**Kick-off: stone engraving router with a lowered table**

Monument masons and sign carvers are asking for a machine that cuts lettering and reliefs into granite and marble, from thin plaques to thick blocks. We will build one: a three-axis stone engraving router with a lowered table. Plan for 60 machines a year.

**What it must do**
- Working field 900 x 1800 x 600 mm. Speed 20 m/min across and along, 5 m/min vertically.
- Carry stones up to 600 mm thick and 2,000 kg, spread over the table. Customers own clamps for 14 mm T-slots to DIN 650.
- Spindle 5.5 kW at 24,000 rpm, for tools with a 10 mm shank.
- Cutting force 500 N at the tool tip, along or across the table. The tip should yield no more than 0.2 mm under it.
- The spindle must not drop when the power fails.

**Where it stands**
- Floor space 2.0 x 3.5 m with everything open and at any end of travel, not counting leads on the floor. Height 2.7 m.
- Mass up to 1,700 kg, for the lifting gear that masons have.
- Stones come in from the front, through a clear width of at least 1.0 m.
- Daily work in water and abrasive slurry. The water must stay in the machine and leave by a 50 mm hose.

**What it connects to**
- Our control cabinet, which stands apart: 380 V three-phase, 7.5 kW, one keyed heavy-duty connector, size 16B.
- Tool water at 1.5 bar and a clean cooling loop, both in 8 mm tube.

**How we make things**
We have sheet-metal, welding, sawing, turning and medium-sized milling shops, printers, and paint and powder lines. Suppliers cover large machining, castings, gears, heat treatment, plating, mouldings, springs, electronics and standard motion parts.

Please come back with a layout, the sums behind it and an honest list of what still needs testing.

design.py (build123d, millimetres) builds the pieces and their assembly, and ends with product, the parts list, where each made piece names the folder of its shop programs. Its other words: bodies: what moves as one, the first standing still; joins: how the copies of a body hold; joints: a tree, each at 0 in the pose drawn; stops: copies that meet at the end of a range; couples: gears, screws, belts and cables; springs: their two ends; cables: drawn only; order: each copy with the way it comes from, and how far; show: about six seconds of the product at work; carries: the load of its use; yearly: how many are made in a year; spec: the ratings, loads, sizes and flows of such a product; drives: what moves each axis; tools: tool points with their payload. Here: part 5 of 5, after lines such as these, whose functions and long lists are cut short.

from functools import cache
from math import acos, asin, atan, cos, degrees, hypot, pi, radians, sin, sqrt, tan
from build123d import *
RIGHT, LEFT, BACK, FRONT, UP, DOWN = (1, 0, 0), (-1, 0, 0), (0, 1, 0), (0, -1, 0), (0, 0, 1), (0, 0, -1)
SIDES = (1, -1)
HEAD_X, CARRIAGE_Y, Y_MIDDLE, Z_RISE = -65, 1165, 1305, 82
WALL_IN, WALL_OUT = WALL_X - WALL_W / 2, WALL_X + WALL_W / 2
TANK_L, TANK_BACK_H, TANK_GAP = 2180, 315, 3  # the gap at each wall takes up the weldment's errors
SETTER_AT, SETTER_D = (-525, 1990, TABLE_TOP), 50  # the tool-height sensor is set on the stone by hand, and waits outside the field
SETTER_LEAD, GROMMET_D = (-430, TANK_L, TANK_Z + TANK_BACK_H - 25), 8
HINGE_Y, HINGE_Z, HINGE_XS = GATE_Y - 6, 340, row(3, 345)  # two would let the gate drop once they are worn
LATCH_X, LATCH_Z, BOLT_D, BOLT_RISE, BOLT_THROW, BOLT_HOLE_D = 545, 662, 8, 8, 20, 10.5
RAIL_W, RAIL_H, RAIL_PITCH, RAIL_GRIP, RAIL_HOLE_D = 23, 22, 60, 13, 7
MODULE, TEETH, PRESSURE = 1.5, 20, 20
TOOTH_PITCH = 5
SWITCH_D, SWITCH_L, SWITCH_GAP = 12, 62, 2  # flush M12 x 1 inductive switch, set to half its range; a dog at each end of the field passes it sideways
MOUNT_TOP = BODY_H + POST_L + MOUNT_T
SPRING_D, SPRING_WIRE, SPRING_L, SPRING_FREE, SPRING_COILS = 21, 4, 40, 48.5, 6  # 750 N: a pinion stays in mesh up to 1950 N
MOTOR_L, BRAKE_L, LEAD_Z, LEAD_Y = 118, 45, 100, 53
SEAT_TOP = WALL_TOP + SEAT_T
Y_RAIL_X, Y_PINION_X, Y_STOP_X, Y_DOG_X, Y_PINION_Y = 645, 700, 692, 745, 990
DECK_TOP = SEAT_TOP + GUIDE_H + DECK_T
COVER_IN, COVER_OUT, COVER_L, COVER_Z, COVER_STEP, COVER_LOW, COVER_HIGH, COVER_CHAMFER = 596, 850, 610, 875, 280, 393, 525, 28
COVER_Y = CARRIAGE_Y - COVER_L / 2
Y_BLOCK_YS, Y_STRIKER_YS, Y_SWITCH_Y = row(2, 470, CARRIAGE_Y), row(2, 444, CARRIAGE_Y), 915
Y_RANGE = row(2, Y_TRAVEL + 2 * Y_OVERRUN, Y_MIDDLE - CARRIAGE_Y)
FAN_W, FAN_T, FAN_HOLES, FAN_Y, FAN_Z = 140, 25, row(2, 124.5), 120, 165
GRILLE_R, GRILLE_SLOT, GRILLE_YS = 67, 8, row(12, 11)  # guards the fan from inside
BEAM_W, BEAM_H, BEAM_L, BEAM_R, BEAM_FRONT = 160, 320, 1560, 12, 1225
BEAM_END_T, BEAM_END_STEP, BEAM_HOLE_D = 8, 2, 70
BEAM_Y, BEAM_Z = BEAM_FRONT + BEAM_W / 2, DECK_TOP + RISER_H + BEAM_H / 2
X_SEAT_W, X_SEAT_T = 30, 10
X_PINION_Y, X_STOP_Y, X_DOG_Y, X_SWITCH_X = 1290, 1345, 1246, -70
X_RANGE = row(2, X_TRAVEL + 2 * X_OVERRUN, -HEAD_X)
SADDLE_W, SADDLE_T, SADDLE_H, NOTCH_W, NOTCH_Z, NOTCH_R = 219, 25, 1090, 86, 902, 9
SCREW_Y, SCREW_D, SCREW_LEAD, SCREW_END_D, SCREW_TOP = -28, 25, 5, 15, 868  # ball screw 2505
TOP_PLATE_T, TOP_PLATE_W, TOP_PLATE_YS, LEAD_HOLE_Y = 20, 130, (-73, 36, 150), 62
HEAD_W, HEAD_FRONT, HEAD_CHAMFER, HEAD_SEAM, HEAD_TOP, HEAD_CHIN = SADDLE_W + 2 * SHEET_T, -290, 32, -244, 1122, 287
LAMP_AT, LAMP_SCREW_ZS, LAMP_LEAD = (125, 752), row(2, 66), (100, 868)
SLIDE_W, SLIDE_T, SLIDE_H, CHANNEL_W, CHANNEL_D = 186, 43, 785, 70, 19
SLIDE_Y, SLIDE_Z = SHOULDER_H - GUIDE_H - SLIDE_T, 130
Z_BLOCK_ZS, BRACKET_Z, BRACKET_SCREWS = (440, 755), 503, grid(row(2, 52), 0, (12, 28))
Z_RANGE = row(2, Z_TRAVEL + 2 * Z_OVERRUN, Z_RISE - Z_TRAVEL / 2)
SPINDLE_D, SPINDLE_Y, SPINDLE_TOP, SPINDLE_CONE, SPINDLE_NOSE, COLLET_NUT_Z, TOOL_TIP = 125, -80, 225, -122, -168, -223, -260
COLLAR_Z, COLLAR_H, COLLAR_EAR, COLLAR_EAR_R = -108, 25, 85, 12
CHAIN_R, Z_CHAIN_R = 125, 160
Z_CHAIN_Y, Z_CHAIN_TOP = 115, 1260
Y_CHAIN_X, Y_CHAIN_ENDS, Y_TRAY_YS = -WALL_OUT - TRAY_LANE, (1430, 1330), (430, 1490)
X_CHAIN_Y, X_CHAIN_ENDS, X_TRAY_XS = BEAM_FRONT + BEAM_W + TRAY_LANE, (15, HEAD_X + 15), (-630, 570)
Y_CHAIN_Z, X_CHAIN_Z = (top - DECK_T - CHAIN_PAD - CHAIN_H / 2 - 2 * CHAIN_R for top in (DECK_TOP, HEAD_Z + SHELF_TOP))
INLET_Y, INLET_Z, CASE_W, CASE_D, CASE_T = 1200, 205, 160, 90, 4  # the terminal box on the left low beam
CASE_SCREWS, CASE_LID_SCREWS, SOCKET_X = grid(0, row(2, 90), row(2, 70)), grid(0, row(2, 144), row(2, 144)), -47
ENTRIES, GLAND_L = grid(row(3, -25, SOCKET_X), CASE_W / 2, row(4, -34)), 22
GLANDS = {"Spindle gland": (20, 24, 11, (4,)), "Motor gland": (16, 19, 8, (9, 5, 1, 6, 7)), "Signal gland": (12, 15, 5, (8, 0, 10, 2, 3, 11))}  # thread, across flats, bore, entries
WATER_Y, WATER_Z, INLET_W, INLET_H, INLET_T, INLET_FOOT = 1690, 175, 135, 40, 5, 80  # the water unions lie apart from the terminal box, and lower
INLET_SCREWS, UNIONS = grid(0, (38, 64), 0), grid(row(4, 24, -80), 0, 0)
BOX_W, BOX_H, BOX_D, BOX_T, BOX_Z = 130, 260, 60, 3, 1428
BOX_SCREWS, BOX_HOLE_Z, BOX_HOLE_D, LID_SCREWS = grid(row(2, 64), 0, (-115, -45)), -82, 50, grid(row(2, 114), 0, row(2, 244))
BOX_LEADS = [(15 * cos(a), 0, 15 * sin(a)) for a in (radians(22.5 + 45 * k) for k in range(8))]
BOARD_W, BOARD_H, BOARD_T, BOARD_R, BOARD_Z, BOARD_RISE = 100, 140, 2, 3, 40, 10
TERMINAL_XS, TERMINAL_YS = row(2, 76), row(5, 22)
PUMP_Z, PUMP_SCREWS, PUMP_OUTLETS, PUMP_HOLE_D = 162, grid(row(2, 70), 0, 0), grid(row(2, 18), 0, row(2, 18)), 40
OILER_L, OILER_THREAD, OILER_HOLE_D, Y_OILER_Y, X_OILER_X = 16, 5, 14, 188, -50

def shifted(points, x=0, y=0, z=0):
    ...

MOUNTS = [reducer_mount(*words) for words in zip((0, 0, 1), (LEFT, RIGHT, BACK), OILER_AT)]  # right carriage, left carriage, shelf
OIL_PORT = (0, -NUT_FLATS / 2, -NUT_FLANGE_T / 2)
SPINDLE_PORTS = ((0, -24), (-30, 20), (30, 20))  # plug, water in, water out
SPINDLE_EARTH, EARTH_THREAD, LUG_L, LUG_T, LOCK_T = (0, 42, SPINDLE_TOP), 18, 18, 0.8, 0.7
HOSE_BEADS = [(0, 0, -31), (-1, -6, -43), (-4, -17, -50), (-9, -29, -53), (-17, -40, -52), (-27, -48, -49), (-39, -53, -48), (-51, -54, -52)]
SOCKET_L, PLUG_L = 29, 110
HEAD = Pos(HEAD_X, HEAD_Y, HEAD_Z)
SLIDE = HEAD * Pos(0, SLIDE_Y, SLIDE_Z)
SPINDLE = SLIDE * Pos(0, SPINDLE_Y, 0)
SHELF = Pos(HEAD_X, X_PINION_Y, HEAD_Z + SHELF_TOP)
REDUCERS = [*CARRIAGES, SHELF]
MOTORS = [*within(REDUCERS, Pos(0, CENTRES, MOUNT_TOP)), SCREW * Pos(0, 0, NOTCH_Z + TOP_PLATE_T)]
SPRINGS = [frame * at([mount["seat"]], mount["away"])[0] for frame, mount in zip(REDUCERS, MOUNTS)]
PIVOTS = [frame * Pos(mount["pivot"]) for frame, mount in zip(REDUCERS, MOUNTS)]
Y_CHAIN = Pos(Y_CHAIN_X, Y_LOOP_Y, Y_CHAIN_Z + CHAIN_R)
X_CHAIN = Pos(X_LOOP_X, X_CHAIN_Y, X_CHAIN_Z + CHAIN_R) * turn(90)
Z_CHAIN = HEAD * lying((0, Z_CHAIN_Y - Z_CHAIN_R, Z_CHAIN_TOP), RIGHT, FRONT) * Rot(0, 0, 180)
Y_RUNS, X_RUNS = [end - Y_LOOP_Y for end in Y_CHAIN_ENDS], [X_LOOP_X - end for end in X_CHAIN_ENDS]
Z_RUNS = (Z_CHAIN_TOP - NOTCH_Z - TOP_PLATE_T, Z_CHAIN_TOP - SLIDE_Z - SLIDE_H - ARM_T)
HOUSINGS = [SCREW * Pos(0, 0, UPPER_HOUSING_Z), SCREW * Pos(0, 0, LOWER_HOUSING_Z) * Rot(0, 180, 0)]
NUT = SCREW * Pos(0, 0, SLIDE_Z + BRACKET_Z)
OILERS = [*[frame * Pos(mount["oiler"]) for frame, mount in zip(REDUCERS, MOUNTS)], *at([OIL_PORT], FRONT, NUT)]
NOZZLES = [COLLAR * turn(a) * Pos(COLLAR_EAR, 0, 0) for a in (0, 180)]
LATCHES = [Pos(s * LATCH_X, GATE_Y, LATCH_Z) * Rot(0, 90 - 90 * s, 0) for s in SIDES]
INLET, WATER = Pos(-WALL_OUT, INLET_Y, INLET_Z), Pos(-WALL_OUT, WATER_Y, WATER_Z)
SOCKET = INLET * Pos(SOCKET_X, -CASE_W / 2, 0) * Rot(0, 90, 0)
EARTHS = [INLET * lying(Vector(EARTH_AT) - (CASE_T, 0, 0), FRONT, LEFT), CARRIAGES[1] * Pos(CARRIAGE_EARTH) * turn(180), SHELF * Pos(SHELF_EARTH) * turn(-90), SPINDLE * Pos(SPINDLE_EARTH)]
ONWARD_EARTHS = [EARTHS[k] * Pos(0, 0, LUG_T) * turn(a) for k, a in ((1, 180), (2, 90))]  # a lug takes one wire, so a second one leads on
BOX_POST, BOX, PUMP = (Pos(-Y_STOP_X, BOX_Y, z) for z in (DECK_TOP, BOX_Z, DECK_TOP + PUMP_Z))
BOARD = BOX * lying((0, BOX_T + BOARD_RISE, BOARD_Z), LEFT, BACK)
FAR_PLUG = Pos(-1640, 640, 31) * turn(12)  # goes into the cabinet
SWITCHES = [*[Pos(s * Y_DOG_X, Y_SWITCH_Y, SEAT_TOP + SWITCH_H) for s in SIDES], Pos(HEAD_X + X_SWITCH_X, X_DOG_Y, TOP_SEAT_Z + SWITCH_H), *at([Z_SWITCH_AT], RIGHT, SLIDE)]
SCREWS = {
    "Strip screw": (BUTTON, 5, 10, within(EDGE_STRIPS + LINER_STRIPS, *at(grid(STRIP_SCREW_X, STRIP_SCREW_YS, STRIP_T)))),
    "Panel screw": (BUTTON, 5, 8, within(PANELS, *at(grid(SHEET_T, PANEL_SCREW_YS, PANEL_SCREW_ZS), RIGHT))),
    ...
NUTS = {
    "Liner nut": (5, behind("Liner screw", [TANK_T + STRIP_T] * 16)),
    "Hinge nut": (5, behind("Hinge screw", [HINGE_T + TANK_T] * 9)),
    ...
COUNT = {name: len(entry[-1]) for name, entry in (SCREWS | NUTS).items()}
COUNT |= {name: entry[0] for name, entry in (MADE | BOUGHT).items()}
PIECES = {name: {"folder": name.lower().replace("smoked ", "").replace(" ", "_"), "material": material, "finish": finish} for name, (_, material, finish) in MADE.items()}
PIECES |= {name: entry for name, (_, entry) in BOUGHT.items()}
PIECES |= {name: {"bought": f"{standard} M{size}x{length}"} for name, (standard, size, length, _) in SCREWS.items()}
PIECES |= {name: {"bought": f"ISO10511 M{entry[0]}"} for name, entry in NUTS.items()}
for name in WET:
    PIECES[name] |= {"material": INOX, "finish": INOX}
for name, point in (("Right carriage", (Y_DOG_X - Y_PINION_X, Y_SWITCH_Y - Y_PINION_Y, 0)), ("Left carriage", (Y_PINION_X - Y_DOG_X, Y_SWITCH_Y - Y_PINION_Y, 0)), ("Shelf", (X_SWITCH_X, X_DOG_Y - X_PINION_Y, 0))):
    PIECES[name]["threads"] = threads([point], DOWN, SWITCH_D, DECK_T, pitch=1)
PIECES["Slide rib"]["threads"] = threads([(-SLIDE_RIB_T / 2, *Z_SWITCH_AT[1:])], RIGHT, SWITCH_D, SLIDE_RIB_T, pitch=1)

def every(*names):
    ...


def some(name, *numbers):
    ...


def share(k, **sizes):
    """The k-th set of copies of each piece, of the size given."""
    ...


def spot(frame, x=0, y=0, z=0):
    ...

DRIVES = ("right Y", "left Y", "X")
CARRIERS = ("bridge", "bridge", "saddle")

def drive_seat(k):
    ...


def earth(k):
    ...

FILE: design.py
BODIES = {
    "frame": [],
    "gate": every("Gate", "Gate rib", "Gate stile", "Gate hinge leaf", "Hinge screw", "Hinge nut", "Handle", "Handle screw", "Latch case", "Latch screw", "Latch nut"),
    "right bolt": ["Latch bolt-1"], "left bolt": ["Latch bolt-2"],
    "bridge": [*every("Y block", "Y block screw", "Right carriage", "Left carriage", "Bumper plate", "Tall bumper plate", "Bumper screw", "Dowel", "Riser", "Riser screw", "Bridge beam", "Beam end plate", "X rail seat", "X rack seat",
                      "X rail", "X rail screw", "X rack", "X rack screw", "Drip tray", "Drip tray screw", "X chain tray", "X chain", "Right cover shell", "Left cover shell", "Cover side", "Cover cheek", "Cover screw",
                      "Fan", "Fan guard", "Fan screw", "Fan nut", "Box post", "Box post screw", "Oil pump", "Pump screw", "Junction box", "Junction box lid", "Grommet", "Distribution board", "Box screw", "Box nut", "Board screw", "Lid screw"),
               *share(2, Stop_block=2, Stop_screw=4, Buffer=2, Home_dog=2, Dog_screw=4), *share(5, Stop_block=2, Stop_screw=4), *share(6, Stop_block=2, Stop_screw=4), *share(0, Home_switch=2, Switch_nut=2),
               *share(3, Motor_post=4), *share(1, Tray_screw=4, Chain_nut=2), *some("Chain screw", 3, 4, 5, 6), *earth(1), *drive_seat(0), *drive_seat(1)],
    "saddle": [*every("X block", "X block screw", "Saddle", "Saddle rib", "Saddle rib screw", "Z dog", "Shelf", "Shelf screw", "Knee", "Knee screw", "Knee foot screw", "Z rail", "Z rail screw", "Bearing housing", "Housing screw", "Z buffer",
                      "Bearing retainer", "Screw bearing outer ring", "Thrust bearing outer ring", "Top plate", "Top plate screw", "Z motor", "Z motor screw", "Z chain", "Head front", "Head roof", "Right head side", "Left head side", "Head screw", "Head tab", "Head tab screw",
                      "Lamp arm", "Lamp head", "Lamp screw", "Lamp grommet"),
               *share(3, Retainer_screw=4, Chain_screw=2, Dog_screw=4), *share(4, Retainer_screw=4), *share(6, Stop_block=1, Stop_screw=2), *share(2, Home_switch=1, Switch_nut=1),
               *share(0, Z_chain_screw=2), *earth(2), *drive_seat(2)],
    "Z screw": every("Ball screw", "Screw bearing inner ring", "Thrust bearing inner ring", "Locknut", "Circlip", "Coupling", "Z motor rotor"),
    "slide": [*every("Z slide", "Slide rib", "Slide rib screw", "Z block", "Z block screw", "Ball nut", "Ball nut screw", "Nut bracket", "Bracket screw", "Spindle clamp", "Clamp screw", "Pinch screw", "Spreading screw", "Spindle", "Nozzle collar",
                     "Collar set screw", "Union", "Coolant valve", "Coolant hose", "Coolant nozzle", "Spindle shield", "Shield screw", "Chain arm", "Arm screw"),
              *share(1, Z_chain_screw=2), *share(3, Home_switch=1, Switch_nut=1, Oil_fitting=1), *earth(3)],
    "spindle": every("Spindle rotor", "Collet", "Collet nut", "Cutter"),
}
JOINTS = [  # rails guide the three axes; what flexes is the cable chain, which is screwed to both links and only rolls along
    {"name": "Y", "type": "slide", "on": "frame", "moves": "bridge", "at": [0, CARRIAGE_Y, SEAT_TOP + RAIL_H], "axis": BACK, "range": Y_RANGE, "flexes": "Y chain-1"},
    {"name": "X", "type": "slide", "on": "bridge", "moves": "saddle", "at": [HEAD_X, BEAM_FRONT - X_SEAT_T - RAIL_H, BEAM_Z], "axis": RIGHT, "range": X_RANGE, "flexes": "X chain-1"},
    {"name": "Z", "type": "slide", "on": "saddle", "moves": "slide", "at": spot(NUT), "axis": UP, "range": Z_RANGE, "flexes": "Z chain-1"},
    {"name": "spindle", "type": "hinge", "on": "slide", "moves": "spindle", "at": spot(SPINDLE), "axis": DOWN},
    {"name": "Z screw", "type": "hinge", "on": "saddle", "moves": "Z screw", "at": spot(HOUSINGS[0]), "axis": UP},
    {"name": "gate", "type": "hinge", "on": "frame", "moves": "gate", "at": [0, HINGE_Y, HINGE_Z], "axis": RIGHT, "range": [0, 150], "after": {"right bolt": BOLT_THROW, "left bolt": BOLT_THROW},
     "holds_by": ["Fixed hinge leaf-1", "Gate hinge leaf-1"]},
    *[{"name": name, "type": "slide", "on": "gate", "moves": name, "at": spot(latch, y=-BOLT_RISE), "axis": way, "range": [0, BOLT_THROW]} for name, latch, way in zip(("right bolt", "left bolt"), LATCHES, (LEFT, RIGHT))],
]
COUPLES = [{"follows": "Z screw", "drive": "Z", "ratio": -360 / SCREW_LEAD, "between": ["Ball screw-1", "Ball nut-1"], "unit": True}]
STOPS = [
    *[{"joint": "Y", "at": end, "between": [f"Stop block-{k + 11}", f"Buffer-{k + 1}"]} for k, end in enumerate(Y_RANGE)],
    *[{"joint": "X", "at": end, "between": ["Stop block-7", f"Buffer-{k + 5}"]} for k, end in enumerate(X_RANGE)],
    *[{"joint": "Z", "at": end, "between": ["Ball nut-1", f"Z buffer-{2 - k}"]} for k, end in enumerate(Z_RANGE)],
]
MESH_SPRINGS = []
for k, (name, carrier, mount, frame) in enumerate(zip(DRIVES, CARRIERS, MOUNTS, REDUCERS)):
    BODIES[f"{name} reducer"] = share(k, Reducer_body=1, Pivot_lining=2, Bearing_outer_ring=2, Outer_spacer=1, Reducer_retainer=1, Retainer_screw=4, Motor_post=4, Belt_guard=1, Motor_plate=1,
                                      Guard_lid=1, Post_screw=4, Jack_screw=2, Motor=1, Motor_screw=4, Belt=1)
    BODIES[f"{name} pinion"] = share(k, Pinion_shaft=1, Bearing_inner_ring=2, Inner_spacer=1, Key=1, Large_pulley=1, End_washer=1, Pulley_screw=1)
    BODIES[f"{name} motor"] = share(k, Motor_rotor=1, Motor_key=1, Small_pulley=1, Pulley_set_screw=1)
    JOINTS += [
        {"name": f"{name} reducer", "type": "hinge", "on": carrier, "moves": f"{name} reducer", "at": spot(PIVOTS[k]), "axis": [0, 0, mount["sense"]], "range": [0, mount["swing"]]},
        {"name": f"{name} pinion", "type": "hinge", "on": f"{name} reducer", "moves": f"{name} pinion", "at": spot(frame), "axis": UP},
        {"name": f"{name} motor", "type": "hinge", "on": f"{name} reducer", "moves": f"{name} motor", "at": spot(MOTORS[k]), "axis": UP},
    ]
    COUPLES += [
        {"follows": f"{name} pinion", "drive": name[-1], "ratio": (-1, 1, -1)[k] * 360 / (TEETH * TOOTH_PITCH), "between": [f"Pinion shaft-{k + 1}", every("Y rack", "X rack")[k]]},
        {"follows": f"{name} motor", "drive": f"{name} pinion", "between": share(k, Small_pulley=1, Large_pulley=1), "belt": f"Belt-{k + 1}"},
    ]
    MESH_SPRINGS.append({"copy": f"Mesh spring-{k + 1}", "from": [f"{name} reducer", spot(SPRINGS[k])], "to": [carrier, spot(SPRINGS[k], z=SPRING_L)]})

TOP_BEAMS = every("Right top beam", "Left top beam")
WELDS = [  # MIG on the frame and the bridge; TIG on tank, gate and covers, ground flush, and pickled where it is stainless
    *zip(every("Leg"), every("Foot plate")),
    *[(f"Gusset-{k + 1}", f"{name}-{k // 2 + 1}") for k in range(8) for name in ("Leg", "Foot plate")],
    *[(f"Leg-{k + 1}", other) for k in range(4) for other in (TOP_BEAMS[k // 2], f"Low beam-{k // 2 + 1}")],
    *[(f"Post-{k + 1}", other) for k in range(2) for other in (TOP_BEAMS[k], f"Low beam-{k + 1}")],
    *[(member, other) for k in range(2) for member, other in zip(every("Cross member"), [f"Leg-{2 * k + 1}", *[f"Low beam-{k + 1}"] * 3, f"Leg-{2 * k + 2}"])],
    *[("Rear tie-1", beam) for beam in TOP_BEAMS], *zip(every("End plate"), TOP_BEAMS * 2), *zip(every("Y seat"), TOP_BEAMS), *zip(every("Table seat"), every("Cross member")),
    *zip(every("Panel tab"), ("Leg-1", "Post-1", "Post-1", "Leg-2", "Post-2", "Leg-3", "Leg-4", "Post-2")),
    *[("Tank floor-1", other) for other in every("Right liner", "Left liner", "Sill", "Drain")], *[("Sill-1", liner) for liner in every("Right liner", "Left liner")],
    *[("Bridge beam-1", other) for other in every("Riser", "Beam end plate", "X rail seat", "X rack seat")],
    *[(shell, f"{name}-{k + 1}") for k, shell in enumerate(every("Right cover shell", "Left cover shell")) for name in ("Cover side", "Cover cheek")],
    *[("Gate-1", other) for other in every("Gate rib", "Gate stile")], *[("Gate rib-1", stile) for stile in every("Gate stile")],
    *[("Right head side-1", other) for other in every("Head front", "Head roof")], ("Head front-1", "Head roof-1"), *zip(every("Head tab"), ["Head front-1"] * 3 + ["Head roof-1"] * 4),
]
JOINS = [
    *[[a, b, "weld"] for a, b in WELDS],
    ["Gate seal-1", "Sill-1", "glue"], ["Strainer-1", "Tank floor-1", "rests"], ["Tool setter-1", "Table plank-1", "rests"], *[[f"Z buffer-{k}", f"Bearing housing-{k}", "glue"] for k in (1, 2)],
    *[[dowel, plate, "press"] for dowel, plate in zip(every("Dowel"), every("Right carriage", "Left carriage"))],
    *[[f"Pivot lining-{k + 1}", f"Reducer body-{k // 2 + 1}", "press"] for k in range(6)],
    *[["Spindle-1", clamp, "clamp"] for clamp in every("Spindle clamp")], *[["Coupling-1", shaft, "clamp"] for shaft in every("Ball screw", "Z motor rotor")],
    ["Collet-1", "Cutter-1", "clamp"], ["Grommet-1", "Box post-1", "snap"], ["Lamp grommet-1", "Right head side-1", "snap"], ["Tank grommet-1", "Tank floor-1", "snap"], ["Circlip-1", "Ball screw-1", "snap"],
    ["Plug-1", "Socket-1", "snap"],  # two levers on the socket lock it
]

# ---------------------------------------------------------------- Order of assembly


def put(names, way=UP, travel=150):
    return [{"put": list(names), "from": list(way), "travel": travel}]


def each(names, way=UP, travel=150):
    return [step for name in names for step in put([name], way, travel)]


def guided(names, *moves, **words):
    return [{"put": list(names), "path": [list(move) for move in moves]} | words]


def fasten(*names, reach=0, out=None):
    """Screws and nuts, named as pieces or as copies; those that come from the same side share a step. In a tight place they come sideways, from out, to reach above their seat."""
    steps = {}
    for copy in (c for name in names for c in (every(name) if name in COUNT else [name])):
        name, _, number = copy.rpartition("-")
        entry = (SCREWS | NUTS)[name]
        place = entry[-1][int(number) - 1]
        steps.setdefault((name, tuple(round(v) for v in spot(place, z=1) - spot(place)), entry[2] + 2 if name in SCREWS else 12), []).append(copy)
    return [step for (_, way, travel), names in steps.items() for step in (guided(names, Vector(way) * reach, out) if out else put(names, way, travel))]


def group(name, steps, way=UP, travel=150, moves=None, **words):
    first = {"put": steps[0]["put"]} if "put" in steps[0] else steps[0]
    return [{"group": name, "steps": [first, *steps[1:]]}, *(guided([f"@{name}"], *moves, **words) if moves else put([f"@{name}"], way, travel))]


def bearing(name, k, way=UP, travel=150):
    return put([f"{name} inner ring-{k}", f"{name} outer ring-{k}"], way, travel)


def carriage_steps(k):
    strikers = share(k + 5, Stop_block=2)
    return group(f"{DRIVES[k]} carriage", [*put([every("Right carriage", "Left carriage")[k]]), *put(strikers, DOWN), *fasten(*share(k + 5, Stop_screw=4))])


def reducer_steps(k):
    away = Vector(MOUNTS[k]["away"])
    bench = [
        *put(share(k, Reducer_body=1)), *put([f"Pivot lining-{2 * k + 1}"], DOWN, 30), *put([f"Pivot lining-{2 * k + 2}"], UP, 30),
        *bearing("Bearing", 2 * k + 1), *each(share(k, Inner_spacer=1, Outer_spacer=1)), *bearing("Bearing", 2 * k + 2),
        *put(share(k, Reducer_retainer=1)), *fasten(*share(k, Retainer_screw=4)), *put(share(k, Pinion_shaft=1), DOWN, 170), *guided(share(k, Key=1), (7, 0, 0), (0, 0, 60)),
        *put(share(k, Wave_washer=3)), *put(share(k, Pivot_bush=1, Guide_bush=2)), *each(share(k, Large_pulley=1, End_washer=1)), *fasten(*share(k, Pulley_screw=1)),
    ]
    motor = [
        *put(share(k, Motor_plate=1)), *put(share(k, Motor=1, Motor_rotor=1), UP, 60), *fasten(*share(k, Motor_screw=4)), *put(share(k, Motor_key=1), BACK, 8),
        *put(share(k, Small_pulley=1), DOWN, 40), *fasten(*share(k, Pulley_set_screw=1)), *guided(share(k, Belt=1), (0, 30, 0), (0, 0, -60)),
    ]
    lift = [(0, 0, 300)] if k < 2 else [(0, 0, 70), (0, 400, 0)]
    clear_of_rack = {"at": spot(PIVOTS[k]), "axis": [0, 0, MOUNTS[k]["sense"]], "angle": 3}
    return [
        *put(share(k, Oil_fitting=1), UP, 30), *group(f"{DRIVES[k]} reducer", bench, moves=lift, turn=clear_of_rack), *fasten(*share(k, Bush_screw=3), reach=250, out=away * 400),
        *put(share(k, Mesh_spring=1), away, 50), *put(share(k, Spring_guide=1), away, 30), *put([f"Stop block-{k + 8}"]), *fasten(*share(k + 7, Stop_screw=2)),
        *group(f"{DRIVES[k]} tension screw", [*put(share(k, Tension_screw=1)), *put(share(k, Tension_nut=1), -away, 40)], away, 45),
        *put(share(k, Motor_post=4)), *guided(share(k, Belt_guard=1), *lift),
        *group(f"{DRIVES[k]} motor", motor, moves=lift), *guided(share(k, Guard_lid=1), (0, 0, MOTOR_L + 30), *lift[1:]),
        *fasten(*share(k, Post_screw=4, Jack_screw=2)),  # the belt is slack until the jack screws are set
    ]


def cover_steps(k):
    out = Vector(SIDES[k], 0, 0)
    steps = [*put([every("Right cover shell", "Left cover shell")[k]]), *put(share(k, Cover_side=1), out, 20), *put(share(k, Cover_cheek=1), -out, 20),
             *each(share(k, Fan=1, Fan_guard=1), out, 40), *fasten(*share(k, Fan_screw=4, Fan_nut=4))]
    return group(f"{DRIVES[k]} cover", steps, UP, 600)


Z_SCREW_STEPS = [
    *put(every("Ball screw", "Ball nut")), *put(["Nut bracket-1"], UP, 250), *fasten("Ball nut screw"),
    *group("upper housing", [*put(["Bearing housing-1"]), *put(["Z buffer-1"], DOWN)]), *bearing("Thrust bearing", 1), *bearing("Thrust bearing", 2),
    *put(["Locknut-1"]), *put(["Bearing retainer-1"]), *fasten(*share(3, Retainer_screw=4)),
    *group("lower housing", [*put(["Bearing housing-2"]), *put(["Z buffer-2"])], DOWN), *bearing("Screw bearing", 1, DOWN), *put(["Circlip-1"], DOWN, 20),
    *put(["Bearing retainer-2"], DOWN), *fasten(*share(4, Retainer_screw=4)), *put(["Coupling-1"]),
]
SADDLE_STEPS = [
    *put(["Saddle-1"]), *put(every("X block"), BACK), *fasten("X block screw"), *put(["Shelf-1"], BACK), *fasten("Shelf screw"),
    *put(every("Saddle rib"), FRONT), *fasten("Saddle rib screw"), *put(every("Knee"), BACK, 400), *fasten("Knee screw", "Knee foot screw"),
    *put(["Stop block-7"], DOWN), *fasten(*share(6, Stop_screw=2)), *put(every("Z rail"), FRONT), *fasten("Z rail screw"),
    *put(some("Z block", 2, 4), DOWN, 960), *put(some("Z block", 1, 3), DOWN, 650), *group("ball screw", Z_SCREW_STEPS, FRONT), *fasten("Housing screw"),
    *put(["Top plate-1"], UP, 200), *fasten("Top plate screw"), *put(every("Z motor", "Z motor rotor"), UP, 200), *fasten("Z motor screw"),
]
SLIDE_STEPS = [*put(["Z slide-1"]), *put(every("Slide rib"), FRONT), *fasten("Slide rib screw"), *put(["Chain arm-1"]), *fasten("Arm screw")]
EARTH_WAYS = ([(-120, 0, 0)], [(0, 0, 20)], [(0, 0, 20)], [(0, 0, 60), (0, -250, 0)])
BOX_STEPS = [
    *put(["Box post-1"]), *put(["Oil pump-1"], BACK), *fasten("Pump screw"), *put(["Junction box-1"], BACK), *fasten("Box screw", "Box nut"), *put(["Grommet-1"], BACK, 70),
    *put(["Distribution board-1"], BACK, 70), *fasten("Board screw"), *put(["Junction box lid-1"], BACK), *fasten("Lid screw"),
]
TERMINAL_STEPS = [*put(["Terminal box-1"]), *put(["Socket-1"], FRONT), *fasten("Socket screw"), *put(every(*GLANDS), BACK, 30)]
NOZZLE_STEPS = [*put(["Nozzle collar-1"]), *put(every("Union")), *[step for k in (0, 1) for step in put(share(k, Coolant_valve=1, Coolant_hose=1, Coolant_nozzle=1), DOWN, 40)]]
ORDER = [
    # frame
    {"put": every("Foot plate")}, *put(every("Leg")), *put(every("Gusset"), UP, 600), *put(every("Low beam"), UP, 500), *put(every("Cross member"), UP, 500), *put(every("Table seat"), UP, 500), *put(every("Post")),
    *put(every("Panel tab"), UP, 350), *put(TOP_BEAMS), *put(["Rear tie-1"], UP, 250), *put(every("End plate"), UP, 250), *put(every("Y seat")),
    *put(every("Edge strip")), *fasten(*share(0, Strip_screw=14)), *put(share(0, Side_panel=2), RIGHT), *put(share(1, Side_panel=2), LEFT), *fasten("Panel screw"),
    # tank, table and gate
    *group("tank", [*put(["Tank floor-1"]), *put(["Right liner-1"], RIGHT), *put(["Left liner-1"], LEFT), *put(["Sill-1"], FRONT), *put(["Drain-1"], DOWN)], UP, 900),
    *[step for k, s in enumerate(SIDES) for step in (*guided(share(k, Liner_strip=1), (0, 0, 20), (s * 40, 0, 0), (0, 0, 150)), *fasten(*share(k + 2, Strip_screw=7), reach=20, out=(s * 30, 0, 60)))],
    *fasten("Liner screw", "Liner nut"), *put(["Tank grommet-1"], BACK, 20),
    *put(["Gate seal-1"], FRONT), *group("gate leaf", [*put(["Gate-1"]), *put(["Gate rib-1"], BACK, 50), *put(every("Gate stile"), BACK, 50)], FRONT, 200), *put(every("Hinge packer"), FRONT),
    *[step for k in range(3) for step in put(share(k, Fixed_hinge_leaf=1, Gate_hinge_leaf=1), FRONT)], *fasten("Hinge screw", "Hinge nut", "Sill screw", "Sill nut"),
    *put(every("Handle")), *fasten("Handle screw"), *[step for k, s in enumerate(SIDES) for step in guided(share(k, Latch_case=1, Latch_bolt=1), (-s * 30, 0, 0), (0, -150, 0))], *fasten("Latch screw"), *fasten("Latch nut", reach=60, out=(0, 0, 300)),
    *put(["Strainer-1"], UP, 700), *put(every("Sealing washer"), UP, 700), *put(every("Bearer"), UP, 700), *guided(every("Table plank"), (0, 0, 20), (0, 60, 0), (0, 0, 700)), *fasten("Table screw"),
    *put(["Tool setter-1"], UP, 700),
    # Y axis and bridge
    *put(every("Y rail")), *fasten("Y rail screw"), *put(every("Y rack")), *fasten("Y rack screw"),
    *[step for k, y in enumerate(Y_BLOCK_YS[::-1]) for step in guided(some("Y block", 2 - k, 4 - k), (0, -y - 10, 0), (0, 0, 150))],
    *carriage_steps(0), *carriage_steps(1), *fasten("Y block screw"), *put(every("Bumper plate", "Tall bumper plate")), *fasten("Bumper screw"), *put(every("Dowel")),
    *group("bridge beam", [*put(["Bridge beam-1"]), *put(["Beam end plate-1"], RIGHT), *put(["Beam end plate-2"], LEFT), *put(every("Riser"), DOWN),
                           *put(every("X rail seat"), FRONT), *put(["X rack seat-1"])]), *fasten("Riser screw"),
    *put(every("X rail"), FRONT), *fasten("X rail screw"), *put(["X rack-1"]), *fasten("X rack screw"), *put(["Drip tray-1"], FRONT), *fasten("Drip tray screw"),
    *put(["X chain tray-1"], BACK), *put(["Y chain tray-1"], LEFT), *fasten("Tray screw"),
    # head
    *group("saddle", SADDLE_STEPS, RIGHT, 1100),
    *group("Z slide", SLIDE_STEPS, FRONT), *fasten("Z block screw", "Bracket screw"), *put(["Oil fitting-4"], FRONT, 60), *put(every("Spindle clamp"), FRONT), *fasten("Clamp screw", "Spreading screw"),
    *guided(every("Spindle", "Spindle rotor"), (0, 0, -300), (0, -300, 0)), *fasten("Pinch screw"), *group("nozzles", NOZZLE_STEPS, DOWN), *fasten("Collar set screw"),
    *put(["Collet-1"], DOWN, 50), *put(["Collet nut-1"], DOWN, 50), *put(["Cutter-1"], DOWN, 50),
    # stops, switches, drives and chains
    *put(some("Stop block", *range(1, 7))), *fasten(*share(0, Stop_screw=12)), *put(every("Home dog")), *put(every("Z dog"), FRONT, 300), *fasten("Dog screw"),
    *[step for k, way in enumerate((BACK, FRONT, BACK, FRONT, RIGHT, LEFT)) for step in put([f"Buffer-{k + 1}"], way, 18)],
    *[step for name in ("Home switch", "Switch nut") for step in (*put(some(name, 1, 2), UP, 250), *guided(some(name, 3), (0, 0, 80), (0, 400, 0)), *guided(some(name, 4), (45, 0, 0), (0, -200, 0)))],
    *[step for k in range(3) for step in reducer_steps(k)],
    *put(["Y chain-1"], FRONT, 1200), *put(["X chain-1"], RIGHT, 1100), *put(["Z chain-1"], UP, 400),
    *[step for k, out in enumerate(((-200, 0, 0), (0, 200, 0))) for step in fasten(*share(k, Chain_screw=4, Chain_nut=2), reach=40, out=out)], *fasten("Z chain screw"),
    *put(["Inlet bracket-1"], LEFT), *fasten("Inlet screw"), *put(every("Bulkhead union"), FRONT, 40), *put(every("Bulkhead nut"), BACK, 40),
    *group("terminal box", TERMINAL_STEPS, LEFT), *put(every("Terminal box screw"), LEFT, 120), *put(["Plug-1"], FRONT), *put(["Plug-2"]),
    *[step for k, moves in enumerate(EARTH_WAYS) for name in earth(k) for step in guided([name], *moves)], *put(["Terminal box lid-1"], LEFT), *fasten("Terminal lid screw"),
    *put(share(3, Motor_post=4), BACK), *group("box post", BOX_STEPS, BACK), *fasten("Box post screw"),
    # covers
    *put(["Spindle shield-1"], FRONT, 300), *fasten("Shield screw"),
    *group("head cover", [*put(["Head roof-1"]), *put(["Head front-1"], FRONT), *put(["Right head side-1"], RIGHT), *put(every("Head tab"), RIGHT, 60),
                          *put(every("Lamp arm", "Lamp head"), RIGHT), *fasten("Lamp screw"), *put(["Lamp grommet-1"], RIGHT, 20)], UP, 1500), *put(["Left head side-1"], LEFT), *fasten("Head screw", "Head tab screw"),
    *cover_steps(0), *cover_steps(1), *fasten("Cover screw"),
    *put(every("Splash hood", "Smoked splash hood", "Rear splash hood")), *fasten("Hood screw", reach=170, out=(0, 0, 200)), *put(every("Standoff"), FRONT), *put(every("End cap"), FRONT), *fasten("Cap screw"),
]

# ---------------------------------------------------------------- Cables and hoses


def way_point(body, point, way):
    return [body, [round(v, 1) for v in point], list(way)]


def lane(trunk, across, layer):
    """One cable's places in a bundle whose stations are (body, point, way, sideways)."""
    return [way_point(body, Vector(point) + Vector(side) * across + Vector(way).cross(Vector(side)) * layer, way) for body, point, way, side in trunk]


def free(body, *stations, frame=Location(), shift=(0, 0, 0)):
    return [way_point(body, spot(frame, *point) + Vector(shift), way) for point, way in stations]


def through_chain(chain, radius, runs, fixed, moving):
    side, out = spot(chain, x=1) - spot(chain), spot(chain, y=1) - spot(chain)
    turn_way = spot(chain, z=1) - spot(chain)
    snap = lambda v: tuple(round(c) for c in v)
    return [(fixed, spot(chain, 0, runs[0], -radius), snap(-out), snap(side)), (fixed, spot(chain, 0, 0, -radius), snap(-out), snap(side)), (fixed, spot(chain, 0, -radius, 0), snap(turn_way), snap(side)),
            (fixed, spot(chain, 0, 0, radius), snap(out), snap(side)), (moving, spot(chain, 0, runs[1], radius), snap(out), snap(side))]


RISE_X = -(WALL_OUT + COVER_OUT) / 2
TO_Y_TRUNK = [("frame", (Y_CHAIN_X - 5, WATER_Y - 70, 250), BACK, RIGHT)]
Y_TRUNK = [("frame", (Y_CHAIN_X - 10, WATER_Y + 110, 400), UP, RIGHT), ("frame", (Y_CHAIN_X, WATER_Y - 80, Y_CHAIN_Z), FRONT, RIGHT), *through_chain(Y_CHAIN, CHAIN_R, Y_RUNS, "frame", "bridge"), ("bridge", (RISE_X, X_CHAIN_Y - 2, DECK_TOP + 10), UP, RIGHT)]
TO_X_TRAY = [("bridge", (-720, X_CHAIN_Y, X_CHAIN_Z + 25), RIGHT, DOWN)]
X_TRUNK = [("bridge", (-350, X_CHAIN_Y, X_CHAIN_Z), RIGHT, BACK), *through_chain(X_CHAIN, CHAIN_R, X_RUNS, "bridge", "saddle"), ("saddle", spot(SHELF, -84, X_CHAIN_Y - X_PINION_Y, 0), UP, BACK)]
UP_THE_HEAD = [("saddle", spot(SHELF, -84, X_CHAIN_Y - X_PINION_Y, 250), UP, BACK)]
Z_TRUNK = [("saddle", spot(HEAD, 0, Z_CHAIN_Y, NOTCH_Z - 10), UP, LEFT), *through_chain(Z_CHAIN, Z_CHAIN_R, Z_RUNS, "saddle", "slide"), ("slide", spot(SLIDE, 0, Z_CHAIN_Y - 2 * Z_CHAIN_R - SLIDE_Y, SLIDE_H - 20), DOWN, LEFT)]
POWER, SIGNAL = 6, -7  # the two layers in a chain


def to_head(across, layer):
    return lane(Y_TRUNK + TO_X_TRAY + X_TRUNK, across, layer)


def gland(k, x, body):
    return free(body, ((x, LEAD_Y, LEAD_Z), FRONT), frame=MOTORS[k])


def from_socket(k):
    """From the socket's insert across the terminal box, and out through the k-th entry."""
    x, y, z = ENTRIES[k]
    return free("frame", ((SOCKET_X + 0.4 * (x - SOCKET_X), 22 - y, 0.65 * z), BACK), ((x, y - 20, z), BACK), ((x, y + GLAND_L + 10, z), BACK), frame=INLET)


def from_gland(name, k, across, layer):
    return from_socket(GLANDS[name][-1][k]) + lane(TO_Y_TRUNK, across, layer)


def through_beam(y, z):
    return free("bridge", *[((s * (BEAM_L / 2 + BEAM_END_T + 4), BEAM_Y + y, BEAM_Z + z), RIGHT) for s in (-1, 1)])


def motor_lead(name, k, across, layer, x):
    """From the base's socket to a motor's gland at x."""
    lift, z = (0, 0, x / 2), DECK_TOP + MOUNT_TOP + LEAD_Z
    if k == 0:
        run = (free("bridge", ((RISE_X - 15, BEAM_Y + 60, z - 25), (0, -2, 1)), shift=lift) + through_beam(0, z - BEAM_Z + x / 2)
               + free("bridge", ((10 - RISE_X, BEAM_FRONT + 35, z), FRONT), ((762, BEAM_FRONT - 16, z), LEFT), shift=lift))
    elif k == 1:
        run = free("bridge", ((RISE_X - 22, BEAM_Y, z + 30), FRONT), ((RISE_X, BEAM_FRONT + 25, z), FRONT), ((-762, BEAM_FRONT - 16, z), RIGHT), shift=lift)
    elif k == 2:
        run = free("saddle", ((-82, 70, 40), (0, 1, 1)), ((-50, 95, LEAD_Z), RIGHT), frame=MOTORS[2], shift=lift)
    else:
        run = lane(UP_THE_HEAD, across, layer) + free("saddle", ((x, LEAD_HOLE_Y, NOTCH_Z - 20), UP), ((x, LEAD_HOLE_Y, NOTCH_Z + 70), UP), frame=HEAD)
    return from_gland(name, k, across, layer) + (lane(Y_TRUNK, across, layer) if k < 2 else to_head(across, layer)) + run + gland(k, x, f"{DRIVES[k]} reducer" if k < 3 else "saddle")


def down_the_post(x, z):
    """From the place x, z of the entry plate down the box post, and forward through the cover's notch."""
    y = -29 - 0.6 * z
    return [*free("bridge", ((x, BOX_T + 4, BOX_HOLE_Z + z), FRONT), ((x, -6, BOX_HOLE_Z + z), FRONT), ((x, y, BOX_HOLE_Z + z + y), DOWN), frame=BOX),
            *free("bridge", ((x, y, PUMP_Z + 83), DOWN), ((x, -72, PUMP_Z + 43 + 0.6 * z), FRONT), frame=BOX_POST)]


def from_board(k):
    """From the k-th plug of the distribution board into the left cover."""
    x, y = TERMINAL_XS[k % 2], TERMINAL_YS[k // 2 + 1]
    return free("bridge", ((x, y, BOARD_T + 8), BACK), ((x * (0.75 - k // 2 * 0.08), y - 24, 34), DOWN), frame=BOARD) + down_the_post(*BOX_LEADS[k][::2])


def from_pump(k):
    return free("bridge", *[(Vector(PUMP_OUTLETS[k]) + (0, y, 0), FRONT) for y in (-12, -55)], frame=PUMP)


def round_the_beam(side, y, z):
    """From the cover's notch past the beam's end, or through the beam, to its front. y, z: from the beam's middle."""
    x = 10 - RISE_X
    run = free("bridge", ((-765, BEAM_Y + 105, BEAM_Z + z), LEFT), ((-x, BEAM_Y + 55, BEAM_Z + z), FRONT))
    return run + through_beam(y, z) * (side > 0) + free("bridge", ((side * x, BEAM_FRONT + 15, BEAM_Z + z), FRONT))


def to_carriage(k, side):
    z = 22 - 22 * (k // 2)
    return from_board(k) + round_the_beam(side, -14, z) + free("bridge", ((side * (10 - RISE_X), Y_PINION_Y + 90, BEAM_Z + z), FRONT))


def to_saddle(k, across):
    return from_board(k) + free("bridge", ((-560, X_CHAIN_Y + across, X_CHAIN_Z + 40), (2, 0, -1))) + lane(X_TRUNK, across, POWER)

def oil_line(k):
    """To the right and the left Y rack, the X rack and the ball nut."""
    mouth = lambda body, way: free(body, ((0, 0, OILER_L + 6), way), ((0, 0, OILER_L), way), frame=OILERS[k])
    if k < 2:
        return from_pump(k) + round_the_beam(SIDES[k], 0, -22) + free("bridge", ((SIDES[k] * 790, Y_PINION_Y + Y_OILER_Y, 1010), (-SIDES[k], 0, -1))) + mouth("bridge", DOWN)
    across = (8, 13.5)[k - 2]
    run = from_pump(k) + free("bridge", ((-560, X_CHAIN_Y + across, X_CHAIN_Z + 20), (4, 0, -1))) + lane(X_TRUNK, across, SIGNAL)
    if k == 2:
        return run + free("saddle", ((-78, 105, 44), FRONT), ((-66, 20, 46), (1, -2, 0)), frame=SHELF) + mouth("saddle", DOWN)
    return run + lane(UP_THE_HEAD, across, SIGNAL) + lane(Z_TRUNK, 7, -9) + free("slide", ((0, -45, BRACKET_Z + 50), DOWN), ((0, -2, BRACKET_Z + OIL_PORT[2]), BACK), frame=SLIDE) + mouth("slide", BACK)


def hose(k):
    across, z_lane = -25 + 8.5 * k, (24, 13, -13, -24)[k]
    start = free("frame", (Vector(UNIONS[k]) + (0, 22, 0), BACK), frame=WATER)
    if k in (1, 2):
        end = free("slide", ((*SPINDLE_PORTS[k], SPINDLE_TOP + 30), DOWN), frame=SPINDLE)
    else:
        x = COLLAR_EAR if k else -COLLAR_EAR
        end = free("slide", ((x * 0.98, -48, 600), DOWN), ((x * 0.98, -8, SPINDLE_TOP + 40), DOWN), ((x * 0.98, -8, 0), DOWN), ((x, 0, COLLAR_Z + COLLAR_H + 20), DOWN), frame=SPINDLE)
    return start + to_head(across, SIGNAL) + lane(UP_THE_HEAD, across, SIGNAL) + lane(Z_TRUNK, z_lane, 0) + end


def cable(d, finish, through):
    return {"d": d, "finish": finish, "through": through}


def switch_top(k, body, way=DOWN):
    return free(body, ((0, 0, SWITCH_L + 40), way), ((0, 0, SWITCH_L + 6), way), frame=SWITCHES[k])


FLOOR_LOOP = [((-985, 620, 28), (-1, -5, 0)), ((-1050, 170, 28), (1, -5, 0)), ((-815, -290, 28), (1, -4, 0)), ((-900, -490, 28), (-1, -1, 0)), ((-1120, -540, 28), (-4, 1, 0)),
              ((-1270, -320, 28), (-1, 8, 0)), ((-1290, -30, 28), (-1, 4, 0))]
BLACK_LEAD, GREY_LEAD, EARTH_LEAD, OIL_TUBE, LUG_MOUTH = "black rubber", "grey plastic", "#7ab82e plastic", "#d8b24a plastic", (LUG_L, 0, LOCK_T + 3)

# Supply rails, all from the cabinet through the floor conduit and the socket in the terminal box, which every cable leaves by a gland:
#   380 V three-phase, 12 A, from the 7.5 kW inverter, which trips on overload: spindle, by a shielded 4 x 2.5 mm2 cable with its earth core.
#   48 V, 6 A peak, from four closed-loop stepper drivers: right Y, left Y, X and Z motors, each by its own 4 x 1 mm2 cable.
#   5 V, 0.1 A, from the same drivers: the four encoders, each by its own shielded cable of three pairs.
#   24 V, 2 A, from the control supply, by the 8 x 0.5 mm2 control cable to the distribution board. Its 1.6 A fuse feeds both fans, the lamp and the four switches, each by a keyed plug.
#   The switches' signals return in that cable. Each switch meets a dog at both ends of its axis: one homes it, and outside homing either one stops the drives.
#   24 V, 0.6 A, fused in the cabinet, from both poles of the brake relay, by two cores of the control cable: Z brake, by the only plug of its kind. A diode and a suppressor on the board let it close fast.
#   24 V, 10 mA, from the probe input: tool setter, by its own lead.
#   Earth, 2.5 mm2, from the socket to a screw in the frame, and by a wire of its own to screws in the left carriage, the shelf and the spindle's case; one wire to a lug.
# The stop button on the cabinet opens the contactor that feeds inverter and drivers, and drops the brake relay, so that the Z brake closes.
CABLES = [
    cable(54, "#2c3032 plastic", free("frame", ((0, -SOCKET_L - PLUG_L, 0), FRONT), frame=SOCKET) + free("frame", *FLOOR_LOOP) + free("frame", ((0, -PLUG_L, 0), (-1, 4.7, 0)), frame=FAR_PLUG)),
    cable(11, "#e07020 plastic", from_gland("Spindle gland", 0, -23, POWER) + to_head(-23, POWER) + lane(UP_THE_HEAD, -23, POWER) + lane(Z_TRUNK, 0, 0) + free("slide", ((*SPINDLE_PORTS[0], SPINDLE_TOP + 30), DOWN), frame=SPINDLE)),
    *[cable(7, BLACK_LEAD, motor_lead("Motor gland", k, across, POWER, 14)) for k, across in enumerate((-13, -5, 11, 3))],
    *[cable(5, GREY_LEAD, motor_lead("Signal gland", k, across, SIGNAL, -14)) for k, across in enumerate((8, 13.5, 24.5, 19))],
    cable(8, GREY_LEAD, from_gland("Motor gland", 4, 20, POWER) + lane(Y_TRUNK, 20, POWER) + free("bridge", ((-60, -112, PUMP_Z + 25), (2, 0, 1)), frame=BOX_POST)
          + [[body, point, [-v for v in way]] for body, point, way in down_the_post(0, 0)[::-1]] + free("bridge", ((0, TERMINAL_YS[0] - 36, 38), UP), ((0, TERMINAL_YS[0], BOARD_T + 10), FRONT), frame=BOARD)),
    *[cable(4, BLACK_LEAD, to_carriage(k, side) + free("bridge", ((side * (-RISE_X - 10), Y_SWITCH_Y + 30, 1030), (-side, -2, -2))) + switch_top(k, "bridge")) for k, side in enumerate(SIDES)],
    *[cable(4, BLACK_LEAD, to_carriage(k + 2, side) + free("bridge", ((side * COVER_OUT, COVER_Y + FAN_Y + GRILLE_YS[7], COVER_Z + FAN_Z + 10), (side, 0, 0)))) for k, side in enumerate(SIDES)],
    cable(4, BLACK_LEAD, to_saddle(4, -14) + free("saddle", ((-84, 70, 130), FRONT), ((-82, -12, 130), FRONT), ((-73, -46, 100), DOWN), frame=SHELF) + switch_top(2, "saddle")),
    cable(4, BLACK_LEAD, to_saddle(5, -9) + lane(UP_THE_HEAD, -9, POWER) + lane(Z_TRUNK, 7, 9) + free("slide", ((15, -95, 715), BACK), ((35, -55, 735), BACK), frame=SLIDE) + switch_top(3, "slide", LEFT)),
    cable(4, BLACK_LEAD, to_saddle(6, -4) + lane(UP_THE_HEAD, -4, POWER) + free("saddle", ((0, LEAD_HOLE_Y, NOTCH_Z - 20), UP), ((0, LEAD_HOLE_Y, NOTCH_Z + 70), UP), frame=HEAD) + gland(3, 0, "saddle")),
    cable(4, BLACK_LEAD, to_saddle(7, 20) + lane(UP_THE_HEAD, 20, POWER) + free("saddle", ((60, 190, 800), (1, -1, 1)), ((SADDLE_W / 2 - 8, *LAMP_LEAD), RIGHT), ((HEAD_W / 2 + 2, *LAMP_LEAD), RIGHT), ((HEAD_W / 2 + 14, LAMP_AT[0], LAMP_AT[1] + 45), DOWN), frame=HEAD)),
    cable(4, BLACK_LEAD, from_socket(GLANDS["Signal gland"][-1][5]) + free("frame", ((-860, WATER_Y, 125), BACK), ((-830, 2080, 180), (1, 3, 0)), ((-450, TANK_L + 50, 400), UP), *[(p, FRONT) for y in (10, -12) for p in shifted([SETTER_LEAD], y=y)],
                                                                         ((-450, TANK_L - 70, 420), DOWN), (Vector(SETTER_AT) + (0, SETTER_D / 2, 12), FRONT))),
    cable(4, EARTH_LEAD, free("frame", ((SOCKET_X + 12, 22 - CASE_W / 2, 0), BACK), frame=INLET) + free("frame", (LUG_MOUTH, BACK), frame=EARTHS[0])),
    cable(4, EARTH_LEAD, from_gland("Signal gland", 4, 26.5, POWER) + lane(Y_TRUNK[:-1], 26.5, POWER) + free("bridge", ((LUG_L + 24, 18, 2), (1, 1, 1)), (LUG_MOUTH, RIGHT), frame=EARTHS[1])),
    cable(4, EARTH_LEAD, free("bridge", (LUG_MOUTH, RIGHT), ((LUG_L + 18, 0, 30), UP), ((LUG_L + 18, 4, 110), UP), ((LUG_L + 80, 12, 150), RIGHT), frame=ONWARD_EARTHS[0]) + lane(X_TRUNK, 26.5, POWER)
          + free("saddle", ((LUG_L + 36, 0, 26), BACK), (LUG_MOUTH, BACK), frame=EARTHS[2])),
    cable(4, EARTH_LEAD, free("saddle", (LUG_MOUTH, RIGHT), ((LUG_L + 13, 0, 20), UP), ((LUG_L + 4, -10, 90), UP), frame=ONWARD_EARTHS[1]) + lane(UP_THE_HEAD, 26.5, POWER) + lane(Z_TRUNK, -7, 9)
          + free("slide", ((LUG_L + 26, 4, 50), DOWN), (LUG_MOUTH, LEFT), frame=EARTHS[3])),
    *[cable(8, "#2a55c8 plastic", hose(k)) for k in range(4)],  # water to the left nozzle, to and from the spindle's jacket, and to the right nozzle
    *[cable(4, OIL_TUBE, oil_line(k)) for k in range(4)],
]

product = {
    "name": "Stone engraving router 900 x 1800 with lowered table",
    "yearly": 60,
    "pieces": PIECES,
    "bodies": BODIES,
    "joins": JOINS,
    "joints": JOINTS,
    "stops": STOPS,
    "couples": COUPLES,
    "springs": MESH_SPRINGS,
    # A stepper gives 3 N m at feed speed and 6.5 N m at a crawl; belt, rack and screw pass 90 % of it
    "drives": [
        *[{"joint": "Y", "by": share(k, Motor=1, Motor_rotor=1), "rated": 850, "peak": 1800, "speed": 333} for k in (0, 1)],  # one at each end of the bridge, in step
        {"joint": "X", "by": ["Motor-3", "Motor rotor-3"], "rated": 850, "peak": 1800, "speed": 333},
        {"joint": "Z", "by": ["Z motor-1", "Z motor rotor-1"], "rated": 3300, "peak": 7000, "speed": 83, "brake": True},
        {"joint": "spindle", "by": ["Spindle-1", "Spindle rotor-1"], "rated": 2.2, "peak": 3.3, "speed": 144000},
    ],
    "tools": [{"on": "Cutter-1", "at": spot(SPINDLE, z=TOOL_TIP), "payload_kg": 1}],
    "cables": CABLES,
    "order": ORDER,
    "show": [
        {"move": {"Y": -600, "X": -250, "spindle": 720}, "seconds": 1.3},
        {"move": {"Z": -380, "spindle": 1440}, "seconds": 0.9},
        {"move": {"X": 400, "spindle": 2520}, "seconds": 1.1, "steady": True},
        {"move": {"Y": 500, "X": 100, "Z": -330, "spindle": 3600}, "seconds": 1.5, "steady": True},
        {"move": {"Y": 0, "X": 0, "Z": 0, "spindle": 4320}, "seconds": 1.2},
    ],
    "carries": [{"on": every("Table plank"), "newtons": 20000}],
    "spec": {
        "grams": 1400000,
        "volts": 380, "watts": 7500,
        "flows": [{"of": "water", "bar": 1.5, "in": spot(nozzle, z=COLLAR_H + 8), "out": spot(nozzle, *HOSE_BEADS[-1]), "bore": 3} for nozzle in NOZZLES],
        "loads": [{"on": "Cutter-1", "newtons": 500, "way": way, "at": spot(SPINDLE, z=TOOL_TIP)} for way in (RIGHT, BACK)],
    },
}
